Park operators want a moving spinosaurus as the high point of a dinosaur walk. They buy through an integrator who prepares the plot, the fence and the ground anchors, and who supplies 24 V power and commands from a cabinet beside the figure. The integrator needs an animatronic figure that arrives complete, plugs in and can be serviced on site.

Visitors should see a large animal that breathes, blinks, opens its jaws, turns its head, lifts its neck, swings its tail and shifts its body and forelimbs. It must look alive from the path, with no machinery in view. It runs up to eight hours a day outdoors, in rain and sun. If the power fails, nothing may drop, and nothing may start again by itself. Someone who climbs the fence may lean on the head or tail; the figure may give way but not break.

This is a mid-priced product: cost matters, but less than looks and uptime. The maker builds park figures. It has no hand carvers, and tooling must pay for itself at a few dozen pieces.

| Need | Target or limit |
|---|---|
| Yearly volume | 20 |
| Length at rest, snout to rearmost point | 5.8 m |
| Length along the backbone | at least 7 m |
| Plot, with all movement | 7 x 3 m |
| Ground frame | within 3.4 x 1.4 m |
| Height, moving | 3.4 m at most |
| Mass | 800 kg at most |
| Full travel: head turn, neck, jaws, tail root | at least 35°, 20°, 20°, 25° |
| Breathing | at least 10 a minute |
| Person leaning on head or tail | 250 N |
| Wind, show running | 10 m/s |
| Wind, stopped and anchored | 30 m/s |
| Running power | 1,000 W |
| Show starts at | 5 m from the figure |

# The design

**Fitting a long animal into a short plot**

A straight animal of convincing size does not fit. I want about 8.2 m along the backbone, and the plot is 7 m long. A straight 5.8 m animal would miss the backbone target. So the body is curved in plan: head and neck turn about 25° to the right, and the tail curls to the same side until its tip points forward. That gives 5.8 m from snout to tail bend.

The base is 3,000 x 1,250 mm, of 150 x 75 x 5 box section. The snout hangs about 2 m beyond it, so the weight has to come down between the feet.

**Two legs that carry everything**

A post under the belly would be the simplest support, but visitors would see it. The legs are the structure instead: mitred 100 x 100 x 5 box columns inside the foam, one foot at X -1,415 and the other at X 420. The left foot steps on a rock, which hides the column below it.

I estimate that 340 kg pitches on the hip, centred 0.88 m ahead of it. With the feet taken as free to tilt and slide, the left one carries about 2.9 kN at 1.1 m from the hip. That is about 3,230 N m on a modulus of 54,200 mm³, or 60 MPa in S235, before wind.

Above the hip beam sits a truss of 50 mm box chords. Neck, head, jaw and three tail links follow, each a welded frame on its own hinge.

**Moving all day without reversing**

Air cylinders are fast, but the neck alone needs about 390 N m. On a 225 mm lever that is 1.7 kN, a 63 mm bore at 6 bar, and the head sinks when the air fails. Reversing screw actuators hold, but at six body strokes a minute they would reverse thousands of times a day.

I choose worm gear motors with cranks that turn all round. The motor never reverses, the linkage limits the travel, and the self-locking worm should hold the pose. Slip clutches at 1.5 times the lasting torque protect the gears. The eyelids are the exception: one small reversing motor closes both through links.

Torque at each joint is crank torque times lever over throw, with gears of 50 % efficiency, or the gear's own limit if that is lower:

| Axis | Available, N m | Needed, N m (estimates) |
|---|---|---|
| Body | 230 x 550/40 = 3,160 | 1,050 after springs |
| Neck | 106 x 225/50 = 477 | 233 after its spring |
| Head turn | 22 x 76/27 = 62 | 33 in a 10 m/s side wind |
| Jaw | 12.73 x 122/27 = 58 | 33 after its spring |
| Forelimbs | 19.1 x 125/27 = 88 | under 40 |
| Tail root | 71.6 x 150/40 = 269 | inertia and wind only |

Breathing uses one motor with two shaft ends. Each crank pushes a paddle that carries a flank panel, whose middle moves about 20 mm out and back.

In the tail, only the root has a motor. Two crossed rods bend the next two hinges by up to 12° and 8°, which saves two drives and their cables.

**Taking the weight off the body drive**

Without help the body motor would hold 340 x 9.81 x 0.88 = 2,940 N m of its 3,160, with too little left for wind or starting. Two tension springs behind the hip each pull 1,300 + 72 x 54 = 5,190 N, on arms of 300 and 200 mm. Together they take 2,590 N m. Nuts on their draw bolts let the fitter trim the balance.

The springs also load the hip. Nose down they pull 13.0 kN, so with the weight each bearing sees about 8.2 kN. The 45 mm shaft between bearing and lug then carries 8.2 kN x 75 mm, or 69 MPa.

The body rod can see 345 N m / 40 mm = 8.6 kN when the clutch slips at mid-stroke. Its ends therefore run on pressed-in alloy steel pins; the lighter rods use bolts.

**A hide that can be moulded**

There are no carvers, so the sculpting is done once, in moulds. A closed foam body could not go over the welded cage. I split it into staves and half shells that draw from two-part moulds and are glued to rod hoops: 42 mm walls on the body, 32 on legs and neck, 30 on the head.

Foam stops short of every hinge, and 2 mm silicone-faced stretch fabric spans the gaps. At the neck, the back is 308 mm above the hinge; at 12.8° it closes 68 mm of a 92 mm gap.

Teeth, claws and eyes are printed in resin, and the eyelids in PA12. At 74 teeth a figure in three sizes, printing needs no tools.

**Steel made by saw, laser and bender**

Twenty a year suits sawn box section, laser-cut plate and cold-bent rod, nearly all MIG-welded and painted after the last weld. Most shafts and cranks and all pins are turned. The plates and the slender ends that a person can lean on are S355; most other tubes are S235.

Pillow blocks, rod ends, gear motors, springs and bushes are bought. The pillow blocks swivel, which forgives a welded frame.

**Cables, assembly and service**

Three connectors sit low on the base. The two power cables climb inside the right leg; one ends at the body motor, the other plugs in again at the hip. From there a board in a sealed box in the torso feeds the other motors, with 40 mm of slack at each joint.

Links are welded complete, then joined from the ends toward the torso and fitted with their drives. Most of the foam follows, then the legs are bolted to the hip beam and the figure to the base. The right ankle foam goes on only after that, because it covers the foot bolts.

For service the belly hatch, throat and palate come off, and the flanks swing up once their skin is peeled back. Belly and jaw have drain holes.

**Check against the brief**

- Length at rest: met, 5.8 m (asked: 5.8 m). Backbone: met, about 8.2 m (7 m).
- Plot: met, about 6.4 x 2.6 m (7 x 3 m) with head and tail at their limits.
- Ground frame: met, 3,000 x 1,250 mm (3,400 x 1,400 mm).
- Height: met, about 3.06 m (3.4 m) with the nose raised.
- Mass: met on estimate, about 690 kg (800 kg) by adding up the pieces. To be weighed.
- Travel: met, at least 40° head, 24° neck, 25° jaws and 30° tail root (35, 20, 20 and 25°).
- Breathing: met, about 11 a minute (10). The neck's crank turns 9 times a minute at most, so breathing in step with it would fall short. The breathing drive reaches 12, and the show gives two breaths to each round of 10.8 s.
- Leaning: missed where the head is pushed sideways, otherwise to be tested. At the end of the tail tube, 250 N x 1.03 m on 1,565 mm³ gives 165 MPa in S355. At the snout, 250 N x 1.43 m on the skull tube's 2,340 mm³ gives 153 MPa, before the head's own weight, and the neck clutch is near its limit, so the head may sink. Pushed sideways, the head gives way only to the end of its stroke. There 250 N x 1.5 m / 71 mm puts 5.3 kN on its M8 rod joints, the likeliest place to fail. Before release the head needs a sprung rod that gives way first, and rubber stops on the neck to catch it; both have to be worked out, and the model has neither.
- Wind, running: to be tested. The head drive then uses an estimated 33 of its 62 N m.
- Wind, stopped: to be tested. Loose, the figure tips at an estimated 22 m/s, so anchors are essential. At 30 m/s they must hold about 3 kN along one side. The head's clutch slips from about 17 m/s, and at 30 m/s 9 x 33 N m / 71 mm puts 4.2 kN on its M8 joints, so the sprung rod and stops must take that too.
- Power: not shown. All motors at their lasting torque would draw about 1,150 W, more than the 1,000 W allowed, so the show's load has to be added up, then tested. The board's heat at full current is also untried.
- No drop, no restart: the worms should hold the pose, but 50 % efficiency is the limit of self-locking. Each must be proved under load, or get a brake. The restart logic is to be tested with the cabinet.
- Start distance: met in front, to be tested at the flanks. The sensor stands inside the base, 2.8 m behind the snout, so with a reach of 6 m a visitor straight ahead would start the show only at about 3 m. The bought one reaches 9 m, which gives 9 - 2.8 = 6.2 m there; whether people passing the flanks then start the show too early has to be tried on site.
- Eight hours a day in rain and sun: to be tested.
- Yearly volume: the processes suit 20. Cost: not costed, nor the moulds' payback over a few dozen figures; both need quotes.
- No machinery in view: missed with the jaws open. Nothing hides the jaw's hinge and rod behind tongue and palate; a lining must be added.

Two other weak spots remain. The seam at the root of the spring arm swings between about 44 and 76 MPa six times a minute, and must be inspected at each service. Before release its fatigue life has to be worked out, and a gusset added if that is short. The small motor plates keep only 1.5 mm of steel between pilot and screw holes, which the gearbox face dictates; their strength at clutch torque is still to be worked out.

design.py (build123d, millimetres) builds the pieces and their assembly, and ends with product, the parts list, where each made piece names the folder of its shop programs. Its other words: bodies: what moves as one, the first standing still; joins: how the copies of a body hold; joints: a tree, each at 0 in the pose drawn; loops: pins that close a linkage; springs: their two ends; cables: drawn only; order: each copy with the way it comes from, and how far; show: about six seconds of the product at work; beside: lies by the product; yearly: how many are made in a year; spec: the ratings, loads, sizes and flows of such a product; drives: what moves each axis; tools: tool points with their payload. Part 1 of 6:

FILE: design.py
"""Animatronic spinosaurus, 5.8 m from snout to tail bend: a welded steel skeleton on an open base, eight 24 V drives, a foam body.

It stands behind a visitors' fence, and outdoors its base is tied down to ground anchors; both belong to the site.
Sizes are in the figure's own axes: X toward the head, Y to its left, Z up, from the middle of the base."""

import math
from bisect import bisect
from collections import namedtuple
from functools import cache

from build123d import *
from build123d.topology.one_d import BRepBuilderAPI_MakeEdge, BRepBuilderAPI_MakeVertex, TopoDS_Wire, gp_Dir, gp_Pnt
from build123d.topology.two_d import BRep_Builder, BRepBuilderAPI_MakeFace, TopoDS_Shell, gp_Pln


STAND = Rot(0, 0, -90)  # the figure faces -y

# ---------------------------------------------------------------- sizes of the body
# On the foam, the silicone hide counts in the wall, without the fine scales; it is drawn by itself wherever it spans a gap
# The sculpted surfaces are lofted in flat facets, mostly of 10 to 70 mm and up to 250 long on the sail
BODY_WALL, LIMB_WALL, HEAD_WALL = 42, 32, 30
SKIN, SKIN_SUNK, SKIN_LAP = 2, 0.5, 30  # stretch skin: thickness, how far it presses into the foam, and laps on it
FOLD_DEEP, SKIN_SLIT = 7, 0.5  # its folds; its seam lies underneath and is left open by these degrees to each side, as a drain

# The trunk from the tail's tip to the mouth: station along the spine, x, y, heading, underside, top, half width
TRUNK = [
    (-4450, -765, -1375, 201, 1846, 1866, 8),
    (-4225, -975, -1455, 203, 1909, 1996, 30),
    (-3945, -1230, -1580, 207, 1987, 2116, 48),
    (-3630, -1510, -1710, 189, 2044, 2228, 76),
    (-3335, -1795, -1650, 150, 2072, 2290, 93),
    (-2980, -2040, -1405, 119, 2023, 2300, 112),
    (-2610, -2115, -1050, 87, 1880, 2220, 129),
    (-2240, -1995, -695, 59, 1694, 2090, 150),
    (-1910, -1790, -435, 45, 1558, 2028, 178),
    (-1560, -1515, -220, 31, 1424, 2006, 212),
    (-1210, -1200, -73, 17, 1290, 2030, 250),
    (-800, -800, 10, 0, 1132, 2133, 298),
    (-400, -400, 59, 0, 1005, 2188, 348),
    (0, 0, 83, 0, 1025, 2176, 420),
    (450, 450, 89, 0, 1035, 2090, 440),
    (900, 900, 80, 0, 1045, 1970, 385),
    (1400, 1400, 15, -13, 1145, 1760, 256),
    (1770, 1750, -94, -19, 1210, 1700, 184),
    (2210, 2170, -220, -25, 1368, 1866, 164),
    (2440, 2378, -317, -25, 1432, 1922, 172),
]
TAIL_AT = (-1210, -1910, -2610)  # stations of the three tail hinges
NECK_AT, HEAD_AT = 1400, 2210
TAIL_SOLID = -3990  # from here on the tail is solid foam
# The foam stops short of each hinge by more than the stroke, and skin spans the gap: station, width, folds
GAPS = {"tail root": (TAIL_AT[0], 90, 2), "tail middle": (TAIL_AT[1], 50, 1), "tail tip": (TAIL_AT[2], 36, 1), "neck": (NECK_AT, 92, 2), "head": (HEAD_AT, 76, 2), "jaw": (200, 80, 2)}
HIP_GAP, SHOULDER_GAP, FLANK_GAP = 45, 38, 35  # likewise round thighs, arms and breathing panels
# The crease beside belly and throat: station, degrees down from the back
CREASE = [(-1210, 138), (-800, 142), (-300, 142), (200, 148), (700, 148), (1050, 144), (1400, 126), (1770, 119), (2210, 121), (2440, 110)]
FLANKS = {-1: (290, 1545, 530, 360), 1: (510, 1570, 310, 335)}  # swell of the rib cage, right and left: x, z, half length, half height
PANELS = {-1: (370, 1555, 370, 290), 1: (470, 1555, 270, 290)}  # the parts of it that breathe
FLANK_SWELL, FLANK_RIB, FLANK_FOLD = 30, (250, 11), 10  # height; pitch and depth of the ribs; depth of the long folds under them
SHOULDER_SWELL = (1010, 88, 170, 36, 60)  # station, degrees, spread along, spread round, height
TORSO_STEP, TAIL_STEP, LIMB_STEP = 42, 45, 1 / 4  # from section to section: mm, mm, rows
TORSO_FACETS, NECK_FACETS = 30, 20  # from ridge to crease; a wrinkle slants back a quarter of its pitch in each
NECK_WRINKLE, THROAT_BAND = 66, 131  # pitches
ARM_CREASES, LEG_CREASES, CALF = (2.8, 5.6, 7.6), (8.3,), 6.6  # rows of the limbs

# The sail: x, height of its edge
SAIL = [(-1160, 2075), (-905, 2305), (-710, 2500), (-530, 2670), (-320, 2850), (-60, 2970), (140, 3000), (415, 2920), (650, 2760), (840, 2530), (1030, 2225), (1170, 2015), (1290, 1845)]
SAIL_LEAN, SAIL_ROOT, SAIL_EDGE, SAIL_SUNK = 3, 52, 7, 2  # degrees to the left; half thicknesses; pressed into the back
RIB_PITCH, RIB_RAKE, RIB_HIGH, SCALLOP = 118, 11, 16, 34

# Limbs from the top down: x, y, z, tilt of the section, half depth, half width
RIGHT_LEG = [(-520, -10, 2085, 0, 270, 70), (-560, -160, 1990, 0, 400, 124), (-655, -250, 1850, -3, 460, 150), (-735, -327, 1630, -5, 410, 170), (-738, -380, 1375, -10, 345, 176), (-765, -412, 1160, -22, 265, 165), (-905, -416, 1025, -46, 228, 170), (-1100, -412, 935, -55, 196, 158), (-1255, -400, 820, -48, 114, 120), (-1390, -395, 715, -27, 122, 120), (-1440, -398, 555, -10, 122, 116), (-1468, -420, 360, -3, 156, 140), (-1450, -415, 152, 0, 168, 166)]
LEFT_LEG = [(-520, 100, 2085, 0, 270, 70), (-530, 255, 1990, 2, 400, 124), (-545, 365, 1840, 9, 460, 155), (-540, 470, 1570, 22, 520, 186), (-345, 515, 1320, 20, 430, 180), (-70, 535, 1175, 8, 225, 155), (-42, 532, 1005, -8, 150, 130), (-85, 526, 865, 0, 160, 116), (-65, 524, 755, 21, 180, 114), (70, 522, 660, 45, 166, 118), (240, 522, 570, 62, 156, 135), (435, 530, 522, 75, 112, 165), (590, 550, 490, 78, 66, 170)]
RIGHT_ARM = [(1005, -255, 1640, 0, 110, 60), (998, -275, 1450, 0, 165, 94), (988, -275, 1305, -3, 155, 92), (968, -290, 1195, -11, 112, 76), (935, -313, 1085, -14, 77, 67), (918, -333, 990, 20, 74, 66), (1025, -360, 930, 63, 70, 56), (1147, -390, 875, 68, 57, 44), (1245, -412, 838, 58, 52, 56), (1305, -418, 782, 25, 30, 72)]
LEFT_ARM = [(1005, 400, 1640, 0, 110, 60), (995, 421, 1450, -2, 165, 94), (975, 422, 1305, -10, 155, 92), (918, 435, 1180, -24, 112, 76), (832, 460, 1050, -22, 77, 67), (795, 482, 940, 22, 74, 66), (900, 516, 890, 72, 68, 56), (1005, 552, 862, 74, 56, 44), (1085, 585, 825, 52, 52, 56), (1120, 610, 735, 8, 30, 72)]
LIMB_FULL, GROIN = 2.3, 1.5  # 2 is an ellipse; how much fuller a thigh is toward the body
# Toes from the ankle to the claw: x, y, z, radius
TOES = {
    "right outer": [(-1335, -455, 720, 20), (-1368, -492, 565, 36), (-1385, -538, 420, 46), (-1335, -635, 268, 56), (-1250, -705, 202, 57), (-1185, -745, 152, 42)],
    "right middle": [(-1298, -412, 720, 20), (-1324, -436, 555, 36), (-1324, -468, 400, 46), (-1258, -525, 258, 54), (-1140, -575, 216, 57), (-1045, -608, 220, 42)],
    "right inner": [(-1325, -345, 700, 20), (-1338, -338, 540, 34), (-1340, -345, 370, 44), (-1290, -358, 228, 52), (-1180, -378, 182, 54), (-1095, -394, 172, 42)],
    "right dew": [(-1440, -325, 575, 26), (-1432, -272, 556, 28), (-1416, -230, 516, 26), (-1400, -210, 462, 18)],
    "left dew": [(-25, 460, 715, 26), (-15, 408, 696, 28), (6, 366, 656, 26), (28, 346, 602, 18)],
    "left inner": [(95, 478, 765, 20), (290, 450, 680, 36), (470, 408, 588, 48), (605, 392, 530, 56), (678, 388, 462, 55), (697, 388, 395, 42)],
    "left middle": [(130, 535, 780, 20), (320, 542, 700, 36), (500, 560, 618, 48), (655, 580, 556, 56), (735, 595, 478, 55), (755, 600, 405, 42)],
    "left outer": [(90, 585, 750, 20), (280, 622, 655, 36), (450, 675, 570, 48), (605, 722, 520, 54), (695, 748, 455, 54), (720, 755, 392, 42)],
}
TOE_FACES = {"right": (0.8, -0.3, 0.5), "left": (0.7, 0, 0.7)}  # the way that the scutes look
SCUTES, FINGER_SCUTES, SCUTE_HIGH = 17, 7, 8
FINGER = [(0, 0, 0, 23), (0, 0, 35, 23), (12, 0, 72, 24), (24, 0, 109, 23), (24, 0, 145, 18)]
FINGER_PITCH, FINGER_SPLAY = 47, 65
FOOT_CLAW, HAND_CLAW, HORN = (165, 39, 62), (100, 16, 50), (125, 16, 60)  # length, radius at the root, degrees of curve
CLAW_TIP, TOOTH_TIP = 2.5, 1.8  # radii of their blunt points
CLAW_SOCKET = (8.3, 30)  # diameter and depth of the hole for its rod
HORN_SPLAY, HORN_SUNK = 0.12, 6
HORNS = [(1940, 8), (2120, 9)]  # pairs on the neck: station, degrees from the ridge
HEAD_HORNS = [(140, 0.1), (320, 0.13), (500, 0.16)]  # pairs on the skull: station, share of the way down to the lip

# The head, from its yaw axis forward: station, lip, crown or chin, half width (and for the skull its widest line)
SKULL = [(230, 1598, 1922, 172, 1677), (380, 1640, 1922, 176, 1690), (530, 1668, 1898, 162, 1705), (730, 1668, 1848, 134, 1695), (870, 1636, 1818, 112, 1665), (1020, 1598, 1786, 94, 1630), (1170, 1598, 1762, 82, 1625), (1290, 1612, 1746, 82, 1632), (1370, 1568, 1736, 88, 1600), (1500, 1532, 1716, 86, 1565)]
JAW = [(240, 1586, 1436, 164), (380, 1628, 1440, 168), (530, 1654, 1434, 158), (730, 1648, 1426, 132), (870, 1596, 1426, 110), (1020, 1552, 1428, 92), (1170, 1538, 1416, 80), (1290, 1532, 1398, 80), (1370, 1518, 1392, 82), (1475, 1502, 1392, 80)]
NOSE, CHIN = 110, 95  # length of the rounded ends
LIP_SCALE = 38
POUCH = (520, 260, 26)  # the throat pouch under the jaw: station, spread, depth
CREST = (600, 40, 130, 52)  # station, spread behind, spread ahead, height
EYE = (500, 122, 1806)  # station, to each side, height
EYE_R, LID_R, SOCKET_R = 27, 30, 32
EYE_POCKETS = [(-68, 48, [(0, 0, 11), (-45, 22, 9), (-45, -27, 9), (6, -20, 10)]), (20, 21, [(0, 0, 10), (-45, 5, 9), (-45, -5, 9)])]  # room in the foam for a lid's lever and its pivot screw: from, length, outline
MOUTH_FROM, LINING, LINING_IN = 490, 5, 21  # palate and tongue: first station, thickness at the edge, set in from the lip
TOOTH_SIZES = {"Long tooth": (58, 9), "Tooth": (40, 8), "Short tooth": (22, 6)}  # length, radius
TOOTH_ROOT, TOOTH_IN = (8, 24), 12  # diameter and depth of the root; set in from the lip
UPPER_TEETH = [*range(790, 1420, 38), 1432, 1463, 1484]
LOWER_TEETH = [*range(847, 1400, 38), 1414, 1446]

# The rock: corners of its foot as x, y, and how far each leans in at the top
ROCK = [(175, 300, 30), (265, 275, 62), (330, 300, 30), (430, 268, 75), (500, 296, 40), (610, 270, 95), (668, 330, 100), (650, 420, 55), (690, 500, 85), (665, 600, 55), (672, 720, 85), (560, 760, 50), (430, 735, 30), (300, 760, 55), (180, 715, 45), (200, 560, 15), (165, 440, 40)]
ROCK_TOP, ROCK_WALL = 418, 40
HIP_WINDOW, SHOULDER_WINDOW = (240, 35), 44  # diameter, and height over the hip beam; diameter
DRAINS, DRAIN = (-150, 500), 20  # stations and diameter of the belly's drain holes
JAW_DRAINS, JAW_DRAIN = (830, 1345), 10
HATCH = (-620, 10, 720, 240, 60)  # in the belly: x, y, length, width, corner
ANKLE = 8.5  # below this row, the inside of the right leg is closed only after its foot is bolted down

# ---------------------------------------------------------------- sizes of the base
BASE_L, BASE_W = 3000, 1250
RAIL = (75, 150, 5)  # box sections: width, height, wall
REAR_MEMBER, FRONT_MEMBER, BRACE = (50, 50, 3), (50, 100, 5), (50, 100, 5)
REAR_MEMBER_AT, FRONT_MEMBER_X = (-620, 110), 390  # x, z; x
BRACE_LEG = 260  # the brace across the corner under the right foot
POST, POST_DISC = (76.1, 4), (165, 40)  # castor sockets: pipe and wall; disc and its bore
LEFT_POST, RIGHT_POST = (1150, 20, 245), (-400, 50, 175)  # x or y, foot, top
POST_SLEEVE = (80, 80, 4)  # the left one is square as far up as the rail
SENSOR_AT, SENSOR = (770, -380), (48, 195, 12, 90)  # head, height, stalk, foot
SOCKET_Y, SOCKET_Z, SOCKET_LONG, SOCKET_DEEP, SOCKET_FLANGE = -440, 55, 50, 14, 4  # feed-through connectors, one for each cable
Connector = namedtuple("Connector", "barrel flange pitch plug across contacts grams")  # plug: its length; across: its place on the base; grams: connector, plug
CONNECTORS = {"Board": Connector(40, 50, 40, 70, 0, "6 x 30 A and 20 x 5 A", (160, 130)), "Body": Connector(30, 42, 32, 60, 55, "2 x 50 A and 2 x 5 A", (95, 75)), "Sensor": Connector(20, 34, 24, 45, -50, "4 x 5 A", (45, 30))}

# ---------------------------------------------------------------- sizes of the skeleton, all
LIGHT, MEDIUM, HEAVY, THICK, SOLE = 6, 8, 12, 15, 20  # plates
CLEAR = {3: 3.4, 4: 4.5, 5: 5.3, 6: 6.6, 8: 9, 10: 11, 12: 13.5, 14: 15.5, 16: 18}  # clearance holes, ISO 273
WELD_PLAY, PIN_PLAY, ROD_EYE = 0.4, 0.3, 21
COLUMN, BEAM, DRIVE_ARM, SPRING_ARM = (100, 100, 5), (80, 120, 5), (60, 100, 5), (60, 100, 5)
CHORD, WEB, SKULL_TUBE = (50, 50, 3), (40, 40, 2), (30, 30, 3)
FOOT_FLANGE = (212, 168, 8, 88)  # diameter, bolt circle, bolts, cable hole
HIP_FLANGE = (240, 130, 190, 80)  # length, width, bolt pitches
FLANGE_BOLT = (16, 30)
FOOT_Z = RAIL[1] + SOLE + HEAVY
HIP_X, BEAM_Z = -680, 1360
RIGHT_Y, LEFT_Y = -400, 520
RIGHT_COLUMN = [(-1415, FOOT_Z), (-1415, 700), (-790, 1110), (HIP_X, BEAM_Z)]  # foot, ankle, knee, hip
LEFT_COLUMN = [(420, FOOT_Z), (420, 515), (-90, 790), (-50, 1220), (HIP_X, BEAM_Z)]
PAST_HIP, EDGE_TRIM = 75, (2, 8)

FRAME_Y, FRAME_HALF = 10, 100  # the torso truss: its middle, and its chords to each side
LOWER_Z, UPPER_Z = 1560, 1820
UPPER_END, RAKER_END, TAPER_X = 700, 1180, -850
POSTS_X, REAR_POST_X = (HIP_X, -120, 440), -1115
LOWER_TIES, UPPER_TIES = (-760, -120, 915), (HIP_X, -120)
HIP_SPAN, NECK_SPAN, YAW_SPAN = 150, 100, 88  # bearings to each side of the middle
HIP_ARM_END, SPRING_ARM_END, SPRING_X, SPRING_Y, SPRING_Z = -230, -1025, -930, -17, 1400
SPRING_LUG = (50, 26, 24)  # its holes: to each side, up; the plate round them
SPRING_TIE, BRIDGE_CORNER = 160, 10  # a tie of this length lies along each upper chord, and carries the bridge over the springs' coils
STRUT = (1625, -820)  # under the springs' load: height on the hip post, x on the upper chord
STOP_X, STOP_HALF, BUFFER = -290, 112, (70, 70, 10, 25)  # buffers catch the torso 1 degree past its stroke, when the rod is off: x, to each side; diameter, height, stud
ROD_PIN, ROD_PIN_SCREW, ROD_PIN_WASHER = (20, 15, 24, 0.08), (8, 20), (2, 24, 8.4)  # the body rod's pins: spigot, its length, collar, interference
ROD_PIN_LEAD = 0.5  # the spigot's end tapers by this much a side over its first millimetre
HIP_CONNECTOR = (-400, -72)  # x, y
SHOULDER, SHOULDER_ENDS = (975, 1230), (-215, 345)  # x, z; y of the shaft's ends
ARM_PIPE, ARM_BEND, ARM_SOCKET, ARM_BOLT, ARM_HOLE = (33.7, 4), 55, 95, 15, 8.2
NECK_POST, NECK_CHORDS = (55, 1310, 1600), (1340, 1560)  # the post: ahead of the shaft, foot, top; heights of the chords on it
NECK_SPRING_AT = (25, 1645)  # its eye: ahead of the shaft, height
YAW_LUGS = 49  # above and below the head's middle
SKULL_POST, SKULL_SPINE = (70, 1550), ((70, 1830), (1380, 1660))  # station, height
JAW_HINGE, JAW_TIE, JAW_TIP = (235, 1585), (330, 1530), (1370, 1474)
JAW_TUBE, JAW_SPREAD, JAW_BEND = (20, 4), 48, 35
JAW_SPRING_AT = 440
TAIL_POST, TAIL_LUG_Z = (80, 1590, 1790), 1750  # the post: behind the shaft, foot, top
TAIL_TIP_Z, TAIL_TUBE, TAIL_BEND = 2005, (30, 3), 150
TAIL_LINKS = ((70, 100, 35), (50, 70, 0))  # crossed rods that bend the following hinges: arm on the link before, arm on the link after, first pin set along the rod
TAIL_BENDS = ((-12, 10), (-8, 7))  # degrees that these hinges follow
TAIL_CAP, FORK = (60, 58), (25, 42)  # width, height; half width, reach
PADDLE_X, PADDLE_HALF, PADDLE_RODS, PADDLE_ROD, PADDLE_RIB = 420, 235, (68, 83, 98, 113), {-1: 420, 1: 320}, 15
PADDLE_SUNK = 14  # the rods lie in the foam, outside the hoops
BOX_X, BOX, BOX_WALL = 135, (180, 130, 80), 4  # the driver board's box
BOX_SCREWS, BOX_BOSS, LID_SCREW_PITCH = [(0, -30), (0, 30)], 9, (BOX[0] - 12, BOX[1] - 12)
GLANDS = [(-1, -30, 42, 25), (-1, 20, 42, 16), *((1, y, (66, 42)[k % 2], 16) for k, y in enumerate(range(-45, 46, 18)))]  # end of the box, across, up, thread
GLAND_SIZES = {16: (19, 5.5, 23, 7, 7), 25: (30, 7.2, 30, 9, 15)}  # EN 62444: across flats, hexagon's height, whole height, thread's length; the cable that the seal is shut on
BOARD, BOARD_HOLES, BOARD_CORNER, BOARD_Z = (150, 100, 1.6), (140, 90), 3, 14
PLUG_PITCH, PLUG_PEG, PLUG_PEGS = 19, (3, 3.2), {"motor": 16, "supply": 21.7}  # pegs of the Mega-Fit headers: diameter, off the middle; pitches
PLUGS = {name: (PLUG_PITCH * k - 47, 37) for k, name in enumerate(("tail", "head", "jaw", "neck", "breathing", "forelimb"))} | {"eyelids": (66, 30), "supply": (-66, 0), "commands": (0, -44)}  # on the board

TORSO_HOOP, HOOP, STRINGER, HEAD_HOOP, DIGIT_ROD = 10, 8, 6, 6, 8  # rods
SAIL_TUBE, THIGH_TUBE, THIGH_BEND = (20, 4), (30, 3), 90
THIGH_POSTS = {"Right leg": (-715, 1240, 1420), "Left leg": (-440, 1262, 1370)}  # on the thigh tube's outer face: x, foot, first bend
# A rod runs from the column through each toe into its claw: x and z on the column, heading of the face that it stands on
TOE_RODS = {"right middle": (-1415, 290, -90), "right outer": (-1415, 350, -90), "right inner": (-1415, 240, 0), "right dew": (-1432, 565, 90), "left dew": (-15, 712, -90), "left inner": (420, 495, -90), "left middle": (420, 520, 0), "left outer": (420, 495, 90)}
TOE_OUT, DIGIT_LAP, DIGIT_BEND = 50, 50, 16
TOE_GROOVES, GROOVE_DRAFT = {"right middle": 90, "left outer": 180}, 1.5  # a rod that runs along the foot's wall lies in a groove of this length
STRINGER_END, STRINGER_BEND = 15, 30
HOOP_GAP = 1.25  # between the ends of a hoop, in rod diameters
BEDDED, NIP = 1, 0.04  # hoops press this far into the foam (the stringers over them sink in whole), and welded rods into each other
HOOPS = {"Torso": (-1060, -800, -510, -250, 10, 260, 590, 800, 1120), "Neck": (1560, 1720, 1880, 2060), "Tail root": (-1400, -1580, -1750), "Tail middle": (-2080, -2270, -2450), "Tail tip": (-2820, -3130, -3440), "Skull": (150, 700, 950, 1250), "Jaw": (560, 760, 960), "Right leg": (5.7, 7, 9.7), "Left leg": (5.7, 6.6, 9)}
THIGH_HOOPS = (2.4, 3.3, 4.4)  # half hoops on the outside of each thigh, on a post and the stringers
OPEN_HOOPS = (-800, -510, -250)  # open below, over the hip beam and the body drive
SAIL_RODS, SAIL_COVER = HOOPS["Torso"][1:-1], 230
STRINGERS = {"Torso": (-15, 17, -164, 164), "Neck": (-45, 45, -135, 135), "Tail root": (-45, 45, -135, 135), "Tail middle": (-45, 45, -135, 135), "Right leg": (-65, -115), "Left leg": (65, 115)}  # degrees from the back, and on the legs from the front

Hinge = namedtuple("Hinge", "pin bore flange bush knuckle length cheek groove clip lug")  # flanged sintered bushes ISO 2795, circlips DIN 471
SMALL_HINGE, TAIL_HINGE = Hinge(12, 18, 24, 12, 28, 120, LIGHT, 11.5, 1, 3.3), Hinge(18, 24, 30, 18, 38, 80, MEDIUM, 17, 1.2, 3.9)
BUSH_FLANGE, END_PLAY, RUNNING = 3, 0.5, 0.05

Block = namedtuple("Block", "bore high long wide pitch slot foot top body ring short rim bolt grams")  # pillow blocks ISO 3228
BLOCKS = {
    "UCP205": Block(25, 36.5, 140, 38, 105, (18, 13), 15, 71, 24, 34.1, 14.3, 33.7, 10, (715, 86)),
    "UCP206": Block(30, 42.9, 165, 48, 121, (21, 17), 17, 84, 29, 38.1, 15.9, 39.7, 14, (1160, 140)),
    "UCP208": Block(40, 49.2, 184, 54, 137, (21, 17), 18, 98, 35, 49.2, 19, 51.8, 14, (1721, 279)),
}
SHAFT_STEP, GRUB_IN = 5, 4

End = namedtuple("End", "wide eye head ball reach thread neck flats crank_bolt grams")  # rod ends ISO 12240-4, series K
ROD_ENDS = {8: End(12, 9, 22, 15.88, 36, 16, 12.5, 14, 25, (32, 10)), 16: End(21, 15, 38, 28.58, 64, 28, 22, 22, 45, (156, 53))}
Hexagon = namedtuple("Hexagon", "pitch flats head thin nut insert washer")  # ISO 4017, 4035, 4032, 10511, 7089
HEXAGONS = {3: Hexagon(0.5, 5.5, 2, 1.8, 2.4, 0.9, (3.2, 7, 0.5)), 6: Hexagon(1, 10, 4, 3.2, 5.2, 1.8, (6.4, 12, 1.6)), 8: Hexagon(1.25, 13, 5.3, 4, 6.8, 2.4, (8.4, 16, 1.6)), 10: Hexagon(1.5, 16, 6.4, 5, 8.4, 3, (10.5, 20, 2)), 12: Hexagon(1.75, 18, 7.5, 6, 10.8, 3.6, (13, 24, 2.5)), 14: Hexagon(2, 21, 8.8, 7, 12.8, 4.2, (15, 28, 2.5)), 16: Hexagon(2, 24, 10, 8, 14.8, 4.8, (17, 30, 3))}
BOLT_STOCK = {8: (35, 45), 10: (40,), 12: (40,), 14: (55,), 16: (60, 65)}  # lengths of the through bolts

# Worm gear motors with the faces and shafts of NMRV 030, 050 and 063, each with its crank disc. Keys DIN 6885: width, top of the key, floor of the hub's keyway
Frame = namedtuple("Frame", "centres half deep motor motor_length shaft key pilot circle screw gap hub disc throws pin torque")  # torque: N m that the gearing bears all day
SMALL = Frame(30, 40, 60, 56, 130, 14, (5, 9, 9.3), 55, 65, 6, 10, (34, 16), (78, 10), (27, 15), 8, 22)
MIDDLE = Frame(50, 57, 85, 76, 170, 25, (8, 15.5, 15.8), 70, 85, 8, 11, (48, 14), (138, 16), (50, 40), 16, 110)
LARGE = Frame(63, 72, 105, 100, 240, 28, (8, 17, 17.3), 80, 95, 8, 4, (52, 22), (124, 18), (40,), 16, 230)
MOTOR_SCREW = {SMALL: 16, MIDDLE: 20, LARGE: 25}
MOTOR_GRAMS = {SMALL: (2300, 110), MIDDLE: (6500, 480), LARGE: (13500, 600)}  # case with motor, shaft
MOTOR_SOCKET, SOCKET_OUT = {SMALL: 12, MIDDLE: 23, LARGE: 23}, 10  # threads of the keyed sockets in the end caps
MOTOR_PLUGS = {12: (20, 32, 30), 23: (28, 44, 42)}  # elbows: diameter, height, reach
SET_SCREW, SET_SCREW_IN = (6, 8), 7
LID_MOTOR = (58, 40, 33, 18, 31.5, 52)  # gearbox length, width, height, shaft to its end, motor diameter and length
LID_SHAFT, LID_SCREWS = (8, 7, 15, 12), (48, 30)  # diameter, across the flat, stand-out, length of the flat; screw pitches
LID_MOTOR_Z, LID_PLATE = 1826, 5
LID_GAP, LID_ARC, LOWER_LID = 0.8, (40, 190), 52  # degrees up from the line of sight; to each side of straight down
LID_HUB, LID_LEVER, LID_LINK = 16, (20, 293, 4), (10, 5.7)  # lever: length, degrees when open, thickness; link: width, thickness
EYE_FLAT, EYE_SLEEVE, EYE_SLEEVES, EYE_SCREW = 25, 10, {"Long": 25, "Short": 5}, (5, 90)  # one screw clamps the eyeball between two sleeves, and the lid turns on these
LINK_SCREW, LID_SET_SCREW = (4, 6, 3, 7), (3, 6)  # shoulder screw: shoulder, its length, thread, its length

# Each axis: range, watts at the motor's shaft, gear ratio, frame, crank throw, lever
Drive = namedtuple("Drive", "range watts ratio frame throw lever")
DRIVES = {
    "body": Drive((-4, 4), 450, 300, LARGE, 40, 550),
    "neck": Drive((-12, 12), 200, 200, MIDDLE, 50, 225),
    "head": Drive((-20, 20), 80, 180, SMALL, 27, 76),
    "jaw": Drive((0, 25), 80, 60, SMALL, 27, 122),
    "forelimb": Drive((-12, 12), 60, 120, SMALL, 27, 125),
    "breathing": Drive((0, 3.5), 40, 150, SMALL, 15, 465),
    "tail": Drive((-15, 15), 150, 180, MIDDLE, 40, 150),
}
LID_RANGES = {1: (0, 75), -1: (0, 76)}
VOLTS, MOTOR_RPM, MOTOR_EFFICIENCY, WORM_EFFICIENCY = 24, 1800, 0.75, 0.5
PEAK = 1.5  # the slip clutches are set to this times the lasting torque
BODY_CRANK, NECK_CRANK, FORELIMB_CRANK, JAW_CRANK = (-120, 1250), (760, 1400), (760, 1425), (344, 1725)  # x or station, z
TAIL_CRANK, HEAD_CRANK, BREATHING_Z = (-430, 26), (470, 64), 1430  # x, y; along and beside the neck truss

# Tension springs with screwed-in ends. Lengths as fitted: from the eye to the far eye or to the seat of the draw bolt's nut, and of the coil; take_up: how far it is stretched
Spring = namedtuple("Spring", "wire outer length coil take_up eye thick bolt sleeve")
HIP_SPRING = Spring(15, 85, 489, 429, 54, 30, 16, 16, 22)  # 5200 N each: the two take 2600 N m of the body's weight off its drive
NECK_SPRING = Spring(9, 60, 547, 435, 75, 45, 6, 12, 16)  # 1420 N, 270 N m
JAW_SPRING = Spring(2.5, 25, 185, 137, 27, 24, 3, 8, 11)  # 40 N


# ---------------------------------------------------------------- sculpting
def sin(degrees):
    return math.sin(math.radians(degrees))


def cos(degrees):
    return math.cos(math.radians(degrees))


def tan(degrees):
    return math.tan(math.radians(degrees))


def steps(first, last, pitch):
    """Even steps from first to last, about one pitch apart."""
    count = max(round(abs(last - first) / pitch), 1)
    return [first + (last - first) * k / count for k in range(count + 1)]


def bell(value, middle, spread):
    return math.exp(-(((value - middle) / spread) ** 2))


def ramp(value, start, end):
    """A smooth rise from 0 at start to 1 at end."""
    t = min(max((value - start) / (end - start), 0), 1)
    return t * t * (3 - 2 * t)


def along(rows, s):
    """The values at station s, on smooth curves through rows that begin with their station."""
    k = min(max(bisect([row[0] for row in rows], s) - 1, 0), len(rows) - 2)
    p, a, b, q = rows[max(k - 1, 0)], rows[k], rows[k + 1], rows[min(k + 2, len(rows) - 1)]
    h = b[0] - a[0]
    t = (s - a[0]) / h
    return [(1 + 2 * t) * (1 - t) ** 2 * a[i] + t * t * (3 - 2 * t) * b[i] + h * t * (1 - t) * ((1 - t) * (b[i] - p[i]) / (b[0] - p[0]) - t * (q[i] - a[i]) / (q[0] - a[0])) for i in range(1, len(a))]


def counted(rows):
    return [(k, *row) for k, row in enumerate(rows)]


def full(value, power):
    """A sine or cosine, filled out from an ellipse toward a square."""
    return math.copysign(abs(value) ** (2 / power), value) if abs(value) > 1e-9 else 0


def oval(turn, power):
    """Across and along, on a full oval of half size 1, at an angle from its end."""
    size = (abs(sin(turn)) ** power + abs(cos(turn)) ** power) ** (-1 / power)
    return size * sin(turn), size * cos(turn)


def faceted(facets):
    """The solid inside flat facets, each a row of points; neighbours share their corners and edges."""
    corner = cache(lambda p: BRepBuilderAPI_MakeVertex(gp_Pnt(*p)).Vertex())
    side = cache(lambda p, q: BRepBuilderAPI_MakeEdge(corner(p), corner(q)).Edge())
    builder, shell = BRep_Builder(), TopoDS_Shell()
    builder.MakeShell(shell)
    for points in facets:
        rim, pairs = TopoDS_Wire(), list(zip(points, points[1:] + points[:1]))
        builder.MakeWire(rim)
        for p, q in pairs:
            builder.Add(rim, side(p, q) if p < q else side(q, p).Reversed())
        normal = (sum((p[k - 2] - q[k - 2]) * (p[k - 1] + q[k - 1]) for p, q in pairs) for k in range(3))
        builder.Add(shell, BRepBuilderAPI_MakeFace(gp_Pln(gp_Pnt(*points[0]), gp_Dir(*normal)), rim, False).Face())
    shell.Closed(True)
    return Solid(Shell(shell))


def lofted(sections, doubled=False):
    """The solid through a row of sections, each a ring of points, in flat facets; in a doubled ring, those of the way back lie parallel to those of the way out."""
    facets, sections = [], [[tuple(point) for point in ring] for ring in sections]
    for a, b in zip(sections, sections[1:]):
        for k in range(len(a)):
            back = doubled and 2 * k > len(a)
            facets += [(a[k - 1], a[k], b[k] if back else b[k - 1]), (b[k - 1], a[k - 1] if back else a[k], b[k])]
    return faceted([sections[0][::-1], *facets, sections[-1]])


def stave(outer, inner, stations, edges, points):
    """A strip of foam between two surfaces; edges(s) gives the angles that it runs between."""
    sections = []
    for s in stations:
        first, last = edges(s)
        turns = [first + (last - first) * k / points for k in range(points + 1)]
        sections.append([outer(s, t) for t in turns] + [inner(s, t) for t in turns[::-2]])
    return lofted(sections)


def lump(surface, stations, turns):
    """The solid inside a surface, or inside a part of it."""
    return lofted([[surface(s, turn) for turn in turns] for s in stations])


def sheet(surface, stations, turns):
    """The skin on a part of a surface."""
    return lofted([[surface(s, turn, SKIN_SUNK - SKIN) for turn in turns] + [surface(s, turn, SKIN_SUNK) for turn in turns[::-1]] for s in stations], doubled=True)


def largest(shape):
    return max(shape.solids(), key=lambda solid: solid.volume)


def trunk(s, turn, inset=0.0):
    """A point of the plain trunk: turn is 0 on the back and 90 on the left flank."""
    x, y, heading, low, high, half = along(TRUNK, s)
    across, up = max(half - inset, 5) * sin(turn), max((high - low) / 2 - inset, 5) * cos(turn)
    return Vector(x - across * sin(heading), y + across * cos(heading), (low + high) / 2 + up)


def spine(s):
    return (trunk(s, 0) + trunk(s, 180)) / 2


def brink(gap, way):
    """The station at which the foam stops, ahead of a gap (1) or behind it (-1)."""
    return GAPS[gap][0] + way * GAPS[gap][1] / 2


def band(gap, surface, turns):
    """Skin in folds across a gap, with a lap on the foam at each side."""
    first, last, pitch = brink(gap, -1), brink(gap, 1), GAPS[gap][1] / GAPS[gap][2]
    folded = lambda s, turn, inset: surface(s, turn, inset + FOLD_DEEP * (first < s < last) * sin(180 * (s - first) / pitch) ** 4)
    with BuildPart() as skin:
        add(sheet(folded, [first - SKIN_LAP, *steps(first, last, pitch / 4), last + SKIN_LAP], turns))
    return skin.part


def flank_swell(s, turn):
    x, z, long, high = FLANKS[1 if sin(turn) > 0 else -1]
    out = math.hypot((s - x) / long, (trunk(s, turn).Z - z) / high)
    ribs = FLANK_RIB[1] * sin(180 * (s - x) / FLANK_RIB[0]) ** 4 * ramp(out, 1, 0.7)
    return FLANK_SWELL * ramp(out, 1.25, 0.4) - ribs - 12 * bell(out, 1, 0.15) * ramp(trunk(s, turn).Z, z + high / 3, z - high / 2)


def relief(s, turn):
    """Ridge, muscles, creases and wrinkles, as a height over the plain trunk."""
    down = abs((turn + 180) % 360 - 180)
    bare = math.prod(ramp(abs(s - GAPS[gap][0]) - GAPS[gap][1] / 2, SKIN_LAP, 2 * SKIN_LAP) for gap in ("neck", "head"))
    if s < TAIL_AT[0]:
        rings = 5 * cos(90 * (s - brink("tail root", -1)) / TAIL_STEP) ** 2 * (brink("tail middle", 1) + TAIL_STEP < s < brink("tail root", -1) - TAIL_STEP) * bell(down, 85, 45)
        return -along(TRUNK, s)[5] / along(TRUNK, TAIL_AT[0])[5] * 9 * bell(down, CREASE[0][1], 9) - rings
    crease = along(CREASE, s)[0]
    ridge = 14 * (math.exp(-down / 8) - bell(down, 0, 35))
    at, round_at, long, wide, high = SHOULDER_SWELL
    muscles = high * bell(s, at, long) * bell(down, round_at, wide) + flank_swell(s, turn)
    slant = (TORSO_FACETS if s < NECK_AT else NECK_FACETS) / 4 * down / crease
    wrinkles = 7 * sin(180 * ((s - brink("neck", math.copysign(1, s - NECK_AT))) / NECK_WRINKLE + slant)) ** 4 * ramp(s, 1150, 1190) * ramp(s, 2440, 2330) * ramp(down, 20, 60) * ramp(down, crease, crease - 20)
    bands = 9 * sin(180 * (s - HEAD_AT) / THROAT_BAND) ** 8 * ramp(s, 1700, 1760) * ramp(down, crease, crease + 18)
    folds = FLANK_FOLD * cos(90 * TORSO_FACETS * down / crease) ** 2 * (0.83 < down / crease < 0.97) * ramp(s, -330, -130) * ramp(s, 850, 700)
    return ramp(s, TAIL_AT[0] + 90, -900) * ridge + muscles - (wrinkles + bands) * bare - folds - 9 * bell(down, crease, 9)


def hide(s, turn, inset=0.0):
    """A point of the sculpted trunk."""
    return trunk(s, turn, inset - relief(s, turn))


def room(wall):
    """The inside of a link of the trunk."""
    return lambda s, turn: trunk(s, turn, wall)


def facing(origin, heading):
    return Plane(origin, x_dir=(cos(heading), sin(heading), 0), z_dir=(0, 0, 1))


def local(plane, surface):
    """The same surface in a link's own axes."""

    def moved(s, turn):
        point = surface(s, turn) - plane.origin
        return Vector(point.dot(plane.x_dir), point.dot(plane.y_dir), point.dot(plane.z_dir))

    return moved


def side_of(side):
    """The edges of a stave: right (-1), left (1) or underside (0)."""
    return lambda s: (0, side * along(CREASE, s)[0]) if side else (along(CREASE, s)[0], 360 - along(CREASE, s)[0])


TORSO_ROOM, NECK_ROOM = room(BODY_WALL), room(LIMB_WALL)
TAIL_ROOMS = (room(BODY_WALL), room(LIMB_WALL), room(LIMB_WALL))
NAPE = brink("neck", -1) - 3 * NECK_WRINKLE  # where the neck's wrinkles begin
TORSO_STATIONS = steps(brink("tail root", 1), NAPE, TORSO_STEP) + steps(NAPE, brink("neck", -1), NECK_WRINKLE / 4)[1:]
NECK_AXES = facing(spine(NECK_AT), -19)
HEAD_AXES = facing((spine(HEAD_AT).X, spine(HEAD_AT).Y, 0), along(TRUNK, HEAD_AT)[2])
HEAD = HEAD_AXES.location


@cache
def torso_side(side):
    return stave(hide, TORSO_ROOM, TORSO_STATIONS, side_of(side), TORSO_FACETS if side else 12)


@cache
def torso_bulk(legs, gap):
    """The torso at the legs or at the arms, with a gap all round."""
    first, last = (TAIL_AT[0] - 200, 400) if legs else (700, 1300)
    return lump(lambda s, turn: hide(s, turn, -gap), steps(first, last, 1.5 * TORSO_STEP), range(0, 360, 8))


def panel_cut(side, margin):
    x, z, long, high = PANELS[side]
    with BuildPart() as cut:
        with BuildSketch(Plane.XZ.offset(-spine(x).Y)):
            with Locations((x, z)):
                Ellipse(long + margin, high + margin)
        extrude(amount=-side * BASE_W / 2)
    return cut.part


def sail_masts():
    """The room that the sail's tubes take in the foam."""
    return [Solid.make_cylinder(SAIL_TUBE[0] / 2, (end - start).length + 2, Plane(start, z_dir=end - start)) for start, end in sail_rods()]


def torso_foam(side):
    opening = panel_cut(side, FLANK_GAP)
    with BuildPart() as foam:
        add(torso_side(side), clean=False)
        add([opening, *sail_masts()], mode=Mode.SUBTRACT, clean=False)
        with BuildSketch(Plane.XZ):
            with Locations((HIP_X, BEAM_Z + HIP_WINDOW[1])):
                Circle(HIP_WINDOW[0] / 2)
            with Locations(SHOULDER):
                Circle(SHOULDER_WINDOW / 2)
        extrude(amount=-side * BASE_W / 2, mode=Mode.SUBTRACT)
    return foam.part


def flank_foam(side):
    """With a groove for each rod and rib of its paddle."""
    outline, rib = panel_cut(side, 0), plate(LIGHT, paddle_outline())
    with BuildPart() as foam:
        add(torso_side(side), clean=False)
        add(outline, mode=Mode.INTERSECT, clean=False)
        for out, up in map(paddle_rod_at, PADDLE_RODS):
            with BuildSketch(Plane((PANELS[side][0], PADDLES[side].Y + side * (out + TORSO_HOOP / 2 - BEDDED), PADDLE_Z + up), x_dir=X, z_dir=Y * -side)):
                Rectangle(PADDLE_ROD[side], TORSO_HOOP - 2 * BEDDED)
            extrude(amount=BODY_WALL, taper=-3, mode=Mode.SUBTRACT)
        add([PADDLE_AXES[side].offset(z) * rib for z in (-PADDLE_OUT, PADDLE_OUT - LIGHT)], mode=Mode.SUBTRACT)
    return foam.part


def make_flank_skin(side):
    """Covers the panel and the gap round it."""
    x, _, long, _ = PANELS[side]
    outline, stations = panel_cut(side, FLANK_GAP + SKIN_LAP), [s for s in TORSO_STATIONS if abs(s - x) < long + 3 * TORSO_STEP]
    with BuildPart() as skin:
        add(sheet(lambda s, share, inset: hide(s, share * side_of(side)(s)[1], inset), stations, steps(0.2, 1, 1 / TORSO_FACETS)), clean=False)
        add(outline, mode=Mode.INTERSECT)
    return skin.part


def make_ring_skin(gap):
    return band(gap, hide, steps(SKIN_SLIT - 180, 180 - SKIN_SLIT, 6))


def neck_foam(side):
    with BuildPart() as foam:
        add(stave(local(NECK_AXES, hide), local(NECK_AXES, NECK_ROOM), steps(brink("neck", 1), brink("head", -1), NECK_WRINKLE / 4), side_of(side), NECK_FACETS if side else 16))
    return foam.part


def tail_foam(link, half):
    """The upper (1) or lower (-1) half of one of the tail's three links."""
    start, edges = brink(list(GAPS)[link], -1), (-90, 90) if half > 0 else (90, 270)
    axes = Plane(spine(TAIL_AT[link]))
    outer, inner = local(axes, hide), local(axes, TAIL_ROOMS[link])
    with BuildPart() as foam:
        if link < 2:
            add(stave(outer, inner, steps(start, brink(list(GAPS)[link + 1], 1), TAIL_STEP), lambda s: edges, 24))
        else:
            add(lump(outer, steps(start, TRUNK[0][0], TAIL_STEP), steps(*edges, 10)))
            add(lump(inner, steps(TAIL_SOLID, start + 5, 55), range(10, 360, 20)), mode=Mode.SUBTRACT)
    return foam.part


def sail_middle(s, z):
    root = hide(s, 0)
    return Vector(root.X, root.Y + (z - root.Z) * tan(SAIL_LEAN), z)


def sail_foam(side):
    sections = []
    for k, s in enumerate(steps(SAIL[0][0], SAIL[-1][0], RIB_PITCH / 5)):
        root, rib = hide(s, 0) - Z * SAIL_SUNK, abs(sin(180 * k / 5))
        raked = lambda z: Vector(root.X + (ahead := (z - root.Z) * tan(RIB_RAKE)), sail_middle(s + ahead, z).Y, z)
        edge = root.Z
        for _ in range(6):
            edge = along(SAIL, raked(edge).X)[0]
        size = ramp(edge - root.Z, -120, 320)
        notch = SCALLOP * size * (1 - rib)
        foot = hide(s, side * math.degrees(SAIL_ROOT * size / along(TRUNK, s)[5]) + side) - Z * SAIL_SUNK
        points = []
        for f in (0, 0.05, 0.12, 0.25, 0.5, 0.8, 1):
            thick = SAIL_EDGE + (abs(foot.Y - root.Y) - SAIL_EDGE) * (0.55 * (1 - f) + 0.45 * (1 - f) ** 6) + RIB_HIGH * size * rib * ramp(f, 0, 0.2) * (1 - 0.4 * f**4)
            points.append(raked(foot.Z + (edge - foot.Z) * f - notch * f**4) + Vector(0, side * thick, 0))
        sections.append([*points, *(raked(root.Z + (edge + 2 - notch - root.Z) * f) for f in (1, 0.5, 0))])
    with BuildPart() as foam:
        add(lofted(sections))
        add(sail_masts(), mode=Mode.SUBTRACT)
    return foam.part


def limb(rows, wall=0.0):
    """The surface of a leg or an arm, or of the room inside its wall: turn is 0 in front and 90 on the left."""
    leg = rows in (RIGHT_LEG, LEFT_LEG)

    def surface(k, turn, inset=0.0):
        x, y, z, tilt, deep, wide = along(counted(rows), k)
        across, ahead = oval(turn, LIMB_FULL)
        thigh = ramp(k, 1, 2.5) * ramp(k, 0.7 * len(rows), 0.45 * len(rows))
        calf = leg * bell(k, CALF, 0.9) * (0.12 * bell(ahead, -0.25, 0.14) - 0.12 * bell(ahead, -0.7, 0.25))
        furrow = 0 if wall else thigh * (0.09 * bell(ahead, 0.45, 0.16) + 0.07 * bell(ahead, -0.5, 0.14)) + calf
        inset += wall or 5 * cos(90 * k / LIMB_STEP) ** 2 * sum(bell(k, row, 0.6) for row in (LEG_CREASES if leg else ARM_CREASES)) * ramp(ahead, -0.9, 0)
        wide *= 1 + (GROIN - 1) * ramp(k, 5.6, 4) * (leg and across * y < 0)
        ahead *= max(deep - inset, 12) * (1 - 0.02 * abs(across))
        return Vector(x + ahead * cos(tilt), y + across * max(wide - inset, 12) * (1 - furrow), z + ahead * sin(tilt))

    return surface


def limb_turns(leg, side):
    """Round the left (1) or the right (-1) half."""
    return steps(90 * side - 90, 90 * side + 90, 7 if leg else 10)


def limb_skin(rows, side, gap):
    """Carries the limb's surface on from its foam to the torso; the hem by which it is glued there is left undrawn"""
    leg = rows in (RIGHT_LEG, LEFT_LEG)
    turns = [turn + 90 * side for turn in (SKIN_SLIT - 180, *limb_turns(leg, -1)[1:], *limb_turns(leg, 1)[1:-1], 180 - SKIN_SLIT)]
    cuff = largest(sheet(limb(rows), steps(0, 6, LIMB_STEP), turns) - torso_bulk(leg, -SKIN))
    with BuildPart() as skin:
        add(largest(cuff & torso_bulk(leg, gap + SKIN_LAP)))
        with Locations((HIP_X, 0, BEAM_Z)):
            Box(BEAM[0], BASE_W, BEAM[1], mode=Mode.SUBTRACT)
    return skin.part


def leg_foam(rows, side, first=0, last=len(RIGHT_LEG) - 1):
    """The right leg is open under its foot, and the left one lets the post through its sole."""
    standing = rows is RIGHT_LEG
    half = lump(limb(rows), steps(first, last, LIMB_STEP), limb_turns(True, side))
    half -= lump(limb(rows, LIMB_WALL), steps(0.5, len(rows) - (0.9 if standing else 1.25), 2 * LIMB_STEP), range(9, 360, 18))
    half = largest(half - torso_bulk(True, HIP_GAP))
    with BuildPart() as foam:
        add(half)
        if not standing:
            with Locations((LEFT_COLUMN[0][0], LEFT_Y, ROCK_TOP)):
                Box(COLUMN[0], COLUMN[1], 5 * LIMB_WALL, mode=Mode.SUBTRACT)
    return foam.part


def arm_foam(rows, side, name):
    bone = BENT[name].place * bent_rod(name, solid=True)
    half = largest(lump(limb(rows), steps(0, len(rows) - 1, LIMB_STEP), limb_turns(False, side)) - torso_bulk(False, SHOULDER_GAP))
    with BuildPart() as foam:
        add(largest(half - bone))
    return foam.part


def digit_plane(rows, k, faces):
    """Square to a toe or finger, with x the way that its scutes look."""
    middle = lambda k: Vector(*along(counted(rows), k)[:3])
    way = (middle(k + 0.001) - middle(k - 0.001)).normalized()
    return Plane(middle(k), x_dir=Vector(faces) - way * way.dot(Vector(faces)), z_dir=way)


def digit(rows, faces, scutes):
    last = len(rows) - 1

    def surface(k, turn):
        plane, radius = digit_plane(rows, k, faces), along(counted(rows), k)[3]
        radius += SCUTE_HIGH * radius / 50 * (0.5 - cos(180 * scutes * k / last) ** 4) * ramp(cos(turn), 0, 0.7)
        return plane.origin + (plane.x_dir * cos(turn) + plane.y_dir * sin(turn)) * radius

    return lump(surface, steps(0, last, last / scutes / 3), steps(0, 360, 22.5)[1:])


@cache
def foot_bulk(foot):
    rows = RIGHT_LEG if foot == "right" else LEFT_LEG
    return lump(lambda k, turn: limb(rows)(k, turn, BEDDED), steps(7, len(rows) - 1, LIMB_STEP), range(0, 360, 10))

def toe_foam(name):
    foot = name.split()[0]
    with BuildPart() as foam:
        add(largest(digit(TOES[name], TOE_FACES[foot], FINGER_SCUTES if "dew" in name else SCUTES) - foot_bulk(foot)))
    return foam.part


def talon(length, radius, curve):
    """A curved spike on z = 0 that bends toward -x."""
    bend = length / math.radians(curve)
    with BuildPart() as spike:
        for f in steps(0, 1, 1 / 6):
            size = CLAW_TIP + (radius - CLAW_TIP) * (1 - f**1.6)
            with BuildSketch(Plane((bend * (cos(curve * f) - 1), 0, bend * sin(curve * f)), x_dir=(cos(curve * f), 0, sin(curve * f)), z_dir=(-sin(curve * f), 0, cos(curve * f)))):
                Ellipse(size, 0.8 * size)
        loft()
    return spike.part


def claw(*sizes):
    with BuildPart() as spike:
        add(talon(*sizes))
        Cylinder(CLAW_SOCKET[0] / 2, 2 * CLAW_SOCKET[1], mode=Mode.SUBTRACT)
    return spike.part


def fang(length, radius):
    root, depth = TOOTH_ROOT[0] / 2, TOOTH_ROOT[1]
    with BuildPart() as tooth:
        with BuildSketch(Plane.XZ):
            Polygon((0, -depth), (root, -depth), (root, 0), (radius, 0), (0.68 * radius, 0.55 * length), (TOOTH_TIP, length), (0, length), align=None)
        revolve(axis=Axis.Z)
        fillet(tooth.edges().sort_by(Axis.Z)[-1], TOOTH_TIP)
    return tooth.part


def rounding(s, end, length):
    """What is left of a section in a rounded end."""
    return math.sqrt(1 - 0.985 * (max(s - end + length, 0) / length) ** 2)


def head_stations(first, end, length, pitch):
    even = [k * pitch for k in range(round(first / pitch) + 1, round((end - length) / pitch))]
    return [first, *even, *(end - length + length * sin(a) for a in steps(0, 90, math.degrees(pitch / length)))]


def skull(s, share, inset=0.0):
    """A point of the head's left side, in its own axes: share is 0 on the crown and 1 at the lip."""
    nape = SKULL[0][0]
    lip, top, half, widest = along(SKULL, max(s, nape))
    if s < nape:
        _, _, _, low, top, half = along(TRUNK, HEAD_AT + s)
        widest = (low + top) / 2
        lip = trunk(HEAD_AT + s, along(CREASE, HEAD_AT + s)[0]).Z
        lip += (SKULL[0][1] - trunk(HEAD_AT + nape, CREASE[-1][1]).Z) * ramp(s, 0, nape)
    left = rounding(s, SKULL[-1][0] - inset, NOSE - inset)
    wide, high = (half - inset) * left, (top - widest - inset) * left
    turn = 120 * share
    across, up = oval(min(turn, 90), 2 + 0.3 * ramp(s, nape, 500))
    below = max(turn - 90, 0) / 30 * (widest - lip + (10 if inset else 0))
    y, z = wide * across * math.sqrt(1 - (below / (top - widest)) ** 2), widest + high * up * (1 - 0.04 * across) - below
    if inset:
        return Vector(s, y, z)
    eye = math.hypot(s - EYE[0], z - EYE[2])
    brow = 15 * bell(eye, 62, 17) * ramp(z, EYE[2] - 60, EYE[2] + 20) - 7 * bell(eye, 0, 42)
    hollows = 12 * bell(s, 760, 130) * bell(turn, 58, 14) + 9 * bell(s, 1215, 34) * bell(turn, 48, 9) + 9 * bell(s + turn, 370, 16) * bell(turn, 62, 30)
    scales = (5 - 4 * cos(180 * s / LIP_SCALE) ** 4) * ramp(turn, 86, 100) * ramp(s, 420, 640)
    wrinkles = 2 * cos(180 * (s + 2.3 * turn) / LIP_SCALE) ** 4 * bell(turn, 55, 25) * ramp(s, 600, 750)
    swell = (brow - hollows + scales - wrinkles) * left * ramp(turn, 0, 20) + relief(HEAD_AT + s, turn) * ramp(s, nape, 100)
    crest = CREST[3] * bell(s, CREST[0], CREST[1 if s < CREST[0] else 2]) * bell(turn, 30, 11)
    return Vector(s, y + swell * across + crest / 4, z + swell * up + crest)


@cache
def skull_half(side):
    """As it leaves the mould."""
    if side < 0:
        return skull_half(1).mirror(Plane.XZ)

    def half(s, inset, points):
        run = [skull(s, k / points, inset) for k in range(points + 1)]
        corners = [Vector(s, -10, run[-1].Z), Vector(s, -10, run[0].Z)] if inset else [Vector(s, 0, run[-1].Z)]
        return run + corners

    start, end = brink("head", 1) - HEAD_AT, SKULL[-1][0]
    with BuildPart() as socket:
        with BuildSketch(Plane.XZ):
            with Locations((EYE[0], EYE[2])):
                Circle(SOCKET_R)
        extrude(amount=2 * EYE[1], both=True)
        for behind, long, corners in EYE_POCKETS:
            extrude(Plane((EYE[0] + behind, *EYE[1:]), x_dir=Y, z_dir=X) * rounded_outline(corners), amount=long, dir=X)
    inside = Pos(0, -1, 0) * lofted([half(s, HEAD_WALL, 8) for s in head_stations(start - 5, end - HEAD_WALL, NOSE - HEAD_WALL, 33)])
    with BuildPart() as foam:
        add(lofted([half(s, 0, 22) for s in head_stations(start, end, NOSE, LIP_SCALE / 3)]), clean=False)
        add([inside, socket.part], mode=Mode.SUBTRACT)
    return foam.part


def tooth_sockets(side):
    return [place for _, place in teeth(True) if place.position.Y * side > 0]


def skull_foam(side):
    blank = skull_half(side)
    with BuildPart() as foam:
        add(blank, clean=False)
        with Locations(*tooth_sockets(side)):
            Cylinder(TOOTH_ROOT[0] / 2, 2 * TOOTH_ROOT[1], mode=Mode.SUBTRACT)
    return foam.part


def make_left_skull_foam():
    return skull_foam(1)


def make_right_skull_foam():
    return skull_foam(-1)


def jaw(s, turn, inset=0.0):
    """A point of the lower jaw, in the head's axes: turn is 0 under the chin and 90 at the left lip."""
    lip, low, half = along(JAW, s)
    left = rounding(s, JAW[-1][0] - inset, CHIN - inset)
    across, down = oval(turn, 2.1 + 0.7 * ramp(s, 240, 450))
    wide, deep = (half - inset) * left * (1 - 0.04 * down), (lip - low - inset) * (0.25 + 0.75 * left)
    if inset == HEAD_WALL:
        return Vector(s, wide * across, lip + 5 - (deep + 5) * down)
    pouch = bell(s, POUCH[0], POUCH[1]) * ramp(s, 240, 330) * ((POUCH[2] - 8 * sin(180 * s / THROAT_BAND) ** 6) * ramp(abs(turn), 36, 10) - 7 * bell(abs(turn), 36, 6))
    scales = 3 * cos(180 * s / LIP_SCALE) ** 4 * ramp(abs(turn), 40, 70) * ramp(s, 600, 800) * left
    return Vector(s, (wide - scales) * across, lip - (deep + pouch) * down)


def lip_point(s, upper, inset):
    """A point of the left lip, set in from its edge."""
    lip = (lambda s: skull(s, 1)) if upper else (lambda s: jaw(s, 90))
    end = (SKULL if upper else JAW)[-1][0]
    reach = min(LIP_SCALE / 2, end - s)
    way = lip(s + reach) - lip(s - reach)
    point = lip(s) + Vector(way.Y, -way.X, 0).normalized() * inset
    return Vector(point.X, point.Y, lip(point.X).Z)


@cache
def teeth(upper):
    """The size and place of each tooth: the longest that the closed mouth has room for."""
    found = []
    for s in UPPER_TEETH if upper else LOWER_TEETH:
        point = lip_point(s, upper, TOOTH_IN)
        gap = along(SKULL, point.X)[0] - along(JAW, min(point.X, JAW[-1][0]))[0]
        name = next((name for name, size in TOOTH_SIZES.items() if size[0] < gap - (1 if upper else 12)), "Short tooth")
        found += [(name, Location((point.X, side * point.Y, point.Z), (180 * upper, 0, 0))) for side in (-1, 1)]
    return found


def mouth_lining(upper):
    """The palate with its ridges, or the floor of the mouth with the tongue."""
    rows, way = (SKULL, -1) if upper else (JAW, 1)
    end, length = rows[-1][0] - LINING_IN - 2, (NOSE if upper else CHIN) - LINING_IN
    sections = []
    for s in head_stations(MOUTH_FROM, end, length, LIP_SCALE / 2):
        lip, _, half = along(rows, s)[:3]
        half = (half - LINING_IN) * rounding(s, end, length)
        swell = (4 + 3 * sin(4 * s) if upper else 20) * ramp(s, 720, 1000) * ramp(s, end - 40, end - 160)
        sections.append([Vector(s, (half - 0.5) * f, lip + way * (LINING + swell * cos(90 * f) ** 2)) for f in steps(-1, 1, 1 / 3)] + [Vector(s, half, lip), Vector(s, -half, lip)])
    with BuildPart() as foam:
        add(lofted(sections))
    return foam.part


def crag(inset, low, high):
    """The rock's facets between two heights."""
    middle = Vector(LEFT_COLUMN[0][0], LEFT_Y, 0)
    drawn = lambda x, y, by, z: Vector(x, y, z) + (middle - Vector(x, y, 0)).normalized() * by
    foot = [drawn(x, y, inset, low) for x, y, _ in ROCK]
    top = [drawn((a[0] + b[0]) / 2, (a[1] + b[1]) / 2, inset + a[2], high) for a, b in zip(ROCK, ROCK[1:] + ROCK[:1])]
    facets = [foot, top] + [corners for k in range(len(ROCK)) for corners in ([foot[k - 1], foot[k], top[k - 1]], [top[k - 1], foot[k], top[k]])]
    return Solid(Shell([Face(Wire.make_polygon(corners)) for corners in facets])).fix()


def belly(hatch):
    with BuildPart() as foam:
        add(torso_side(0))
        with Locations(*[trunk(s, 180) for s in DRAINS]):
            Cylinder(DRAIN / 2, 4 * BODY_WALL, mode=Mode.SUBTRACT)
        with BuildSketch():
            with Locations(HATCH[:2]):
                RectangleRounded(*HATCH[2:])
        extrude(amount=BEAM_Z + BEAM[1], mode=Mode.INTERSECT if hatch else Mode.SUBTRACT)
    return foam.part


def make_belly_foam():
    return belly(hatch=False)


def make_belly_hatch():
    return belly(hatch=True)


def make_jaw_foam():
    start, end = JAW[0][0], JAW[-1][0]
    with BuildPart() as sockets:
        with Locations(*[place for _, place in teeth(False)]):
            Cylinder(TOOTH_ROOT[0] / 2, 2 * TOOTH_ROOT[1])
        with Locations(*[jaw(s, 0) for s in JAW_DRAINS]):
            Cylinder(JAW_DRAIN / 2, 4 * HEAD_WALL)
    inside = lump(lambda s, turn: jaw(s, turn, HEAD_WALL), head_stations(start - 5, end - HEAD_WALL, CHIN - HEAD_WALL, 33), steps(-90, 90, 12))
    with BuildPart() as foam:
        add(lump(jaw, head_stations(start, end, CHIN, LIP_SCALE / 3), steps(-90, 90, 7.5)))
        add([inside, sockets.part], mode=Mode.SUBTRACT)
    return foam.part


def make_finger():
    with BuildPart() as foam:
        add(digit(FINGER, (1, 0, 0), FINGER_SCUTES))
    return foam.part


def gullet(s, turn, inset=0.0):
    """A point of the throat behind the jaw, in the head's axes: turn is 0 underneath and 90 where it meets the skull on the left."""
    edge, low = skull(s, 1), trunk(HEAD_AT + s, 180).Z
    start = 25 * ramp(s, SKULL[0][0] + 60, 0)
    angle = turn * (90 - start) / 90
    return Vector(s, (edge.Y - inset) * sin(angle) / cos(start), edge.Z - (edge.Z - low - inset) * (cos(angle) - sin(start)) / (1 - sin(start)))


def make_gullet_foam():
    with BuildPart() as foam:
        add(stave(gullet, lambda s, turn: gullet(s, turn, HEAD_WALL), steps(brink("head", 1) - HEAD_AT, brink("jaw", -1), 15), lambda s: (-90, 90), 24))
    return foam.part


def make_jaw_skin():
    def surface(s, turn, inset):
        first, last = brink("jaw", -1), brink("jaw", 1)
        share = min(max((s - first) / (last - first), 0), 1)
        return gullet(min(s, first), turn, inset) * (1 - share) + jaw(max(s, last), turn, inset) * share

    return band("jaw", surface, steps(-90, 90, 7.5))
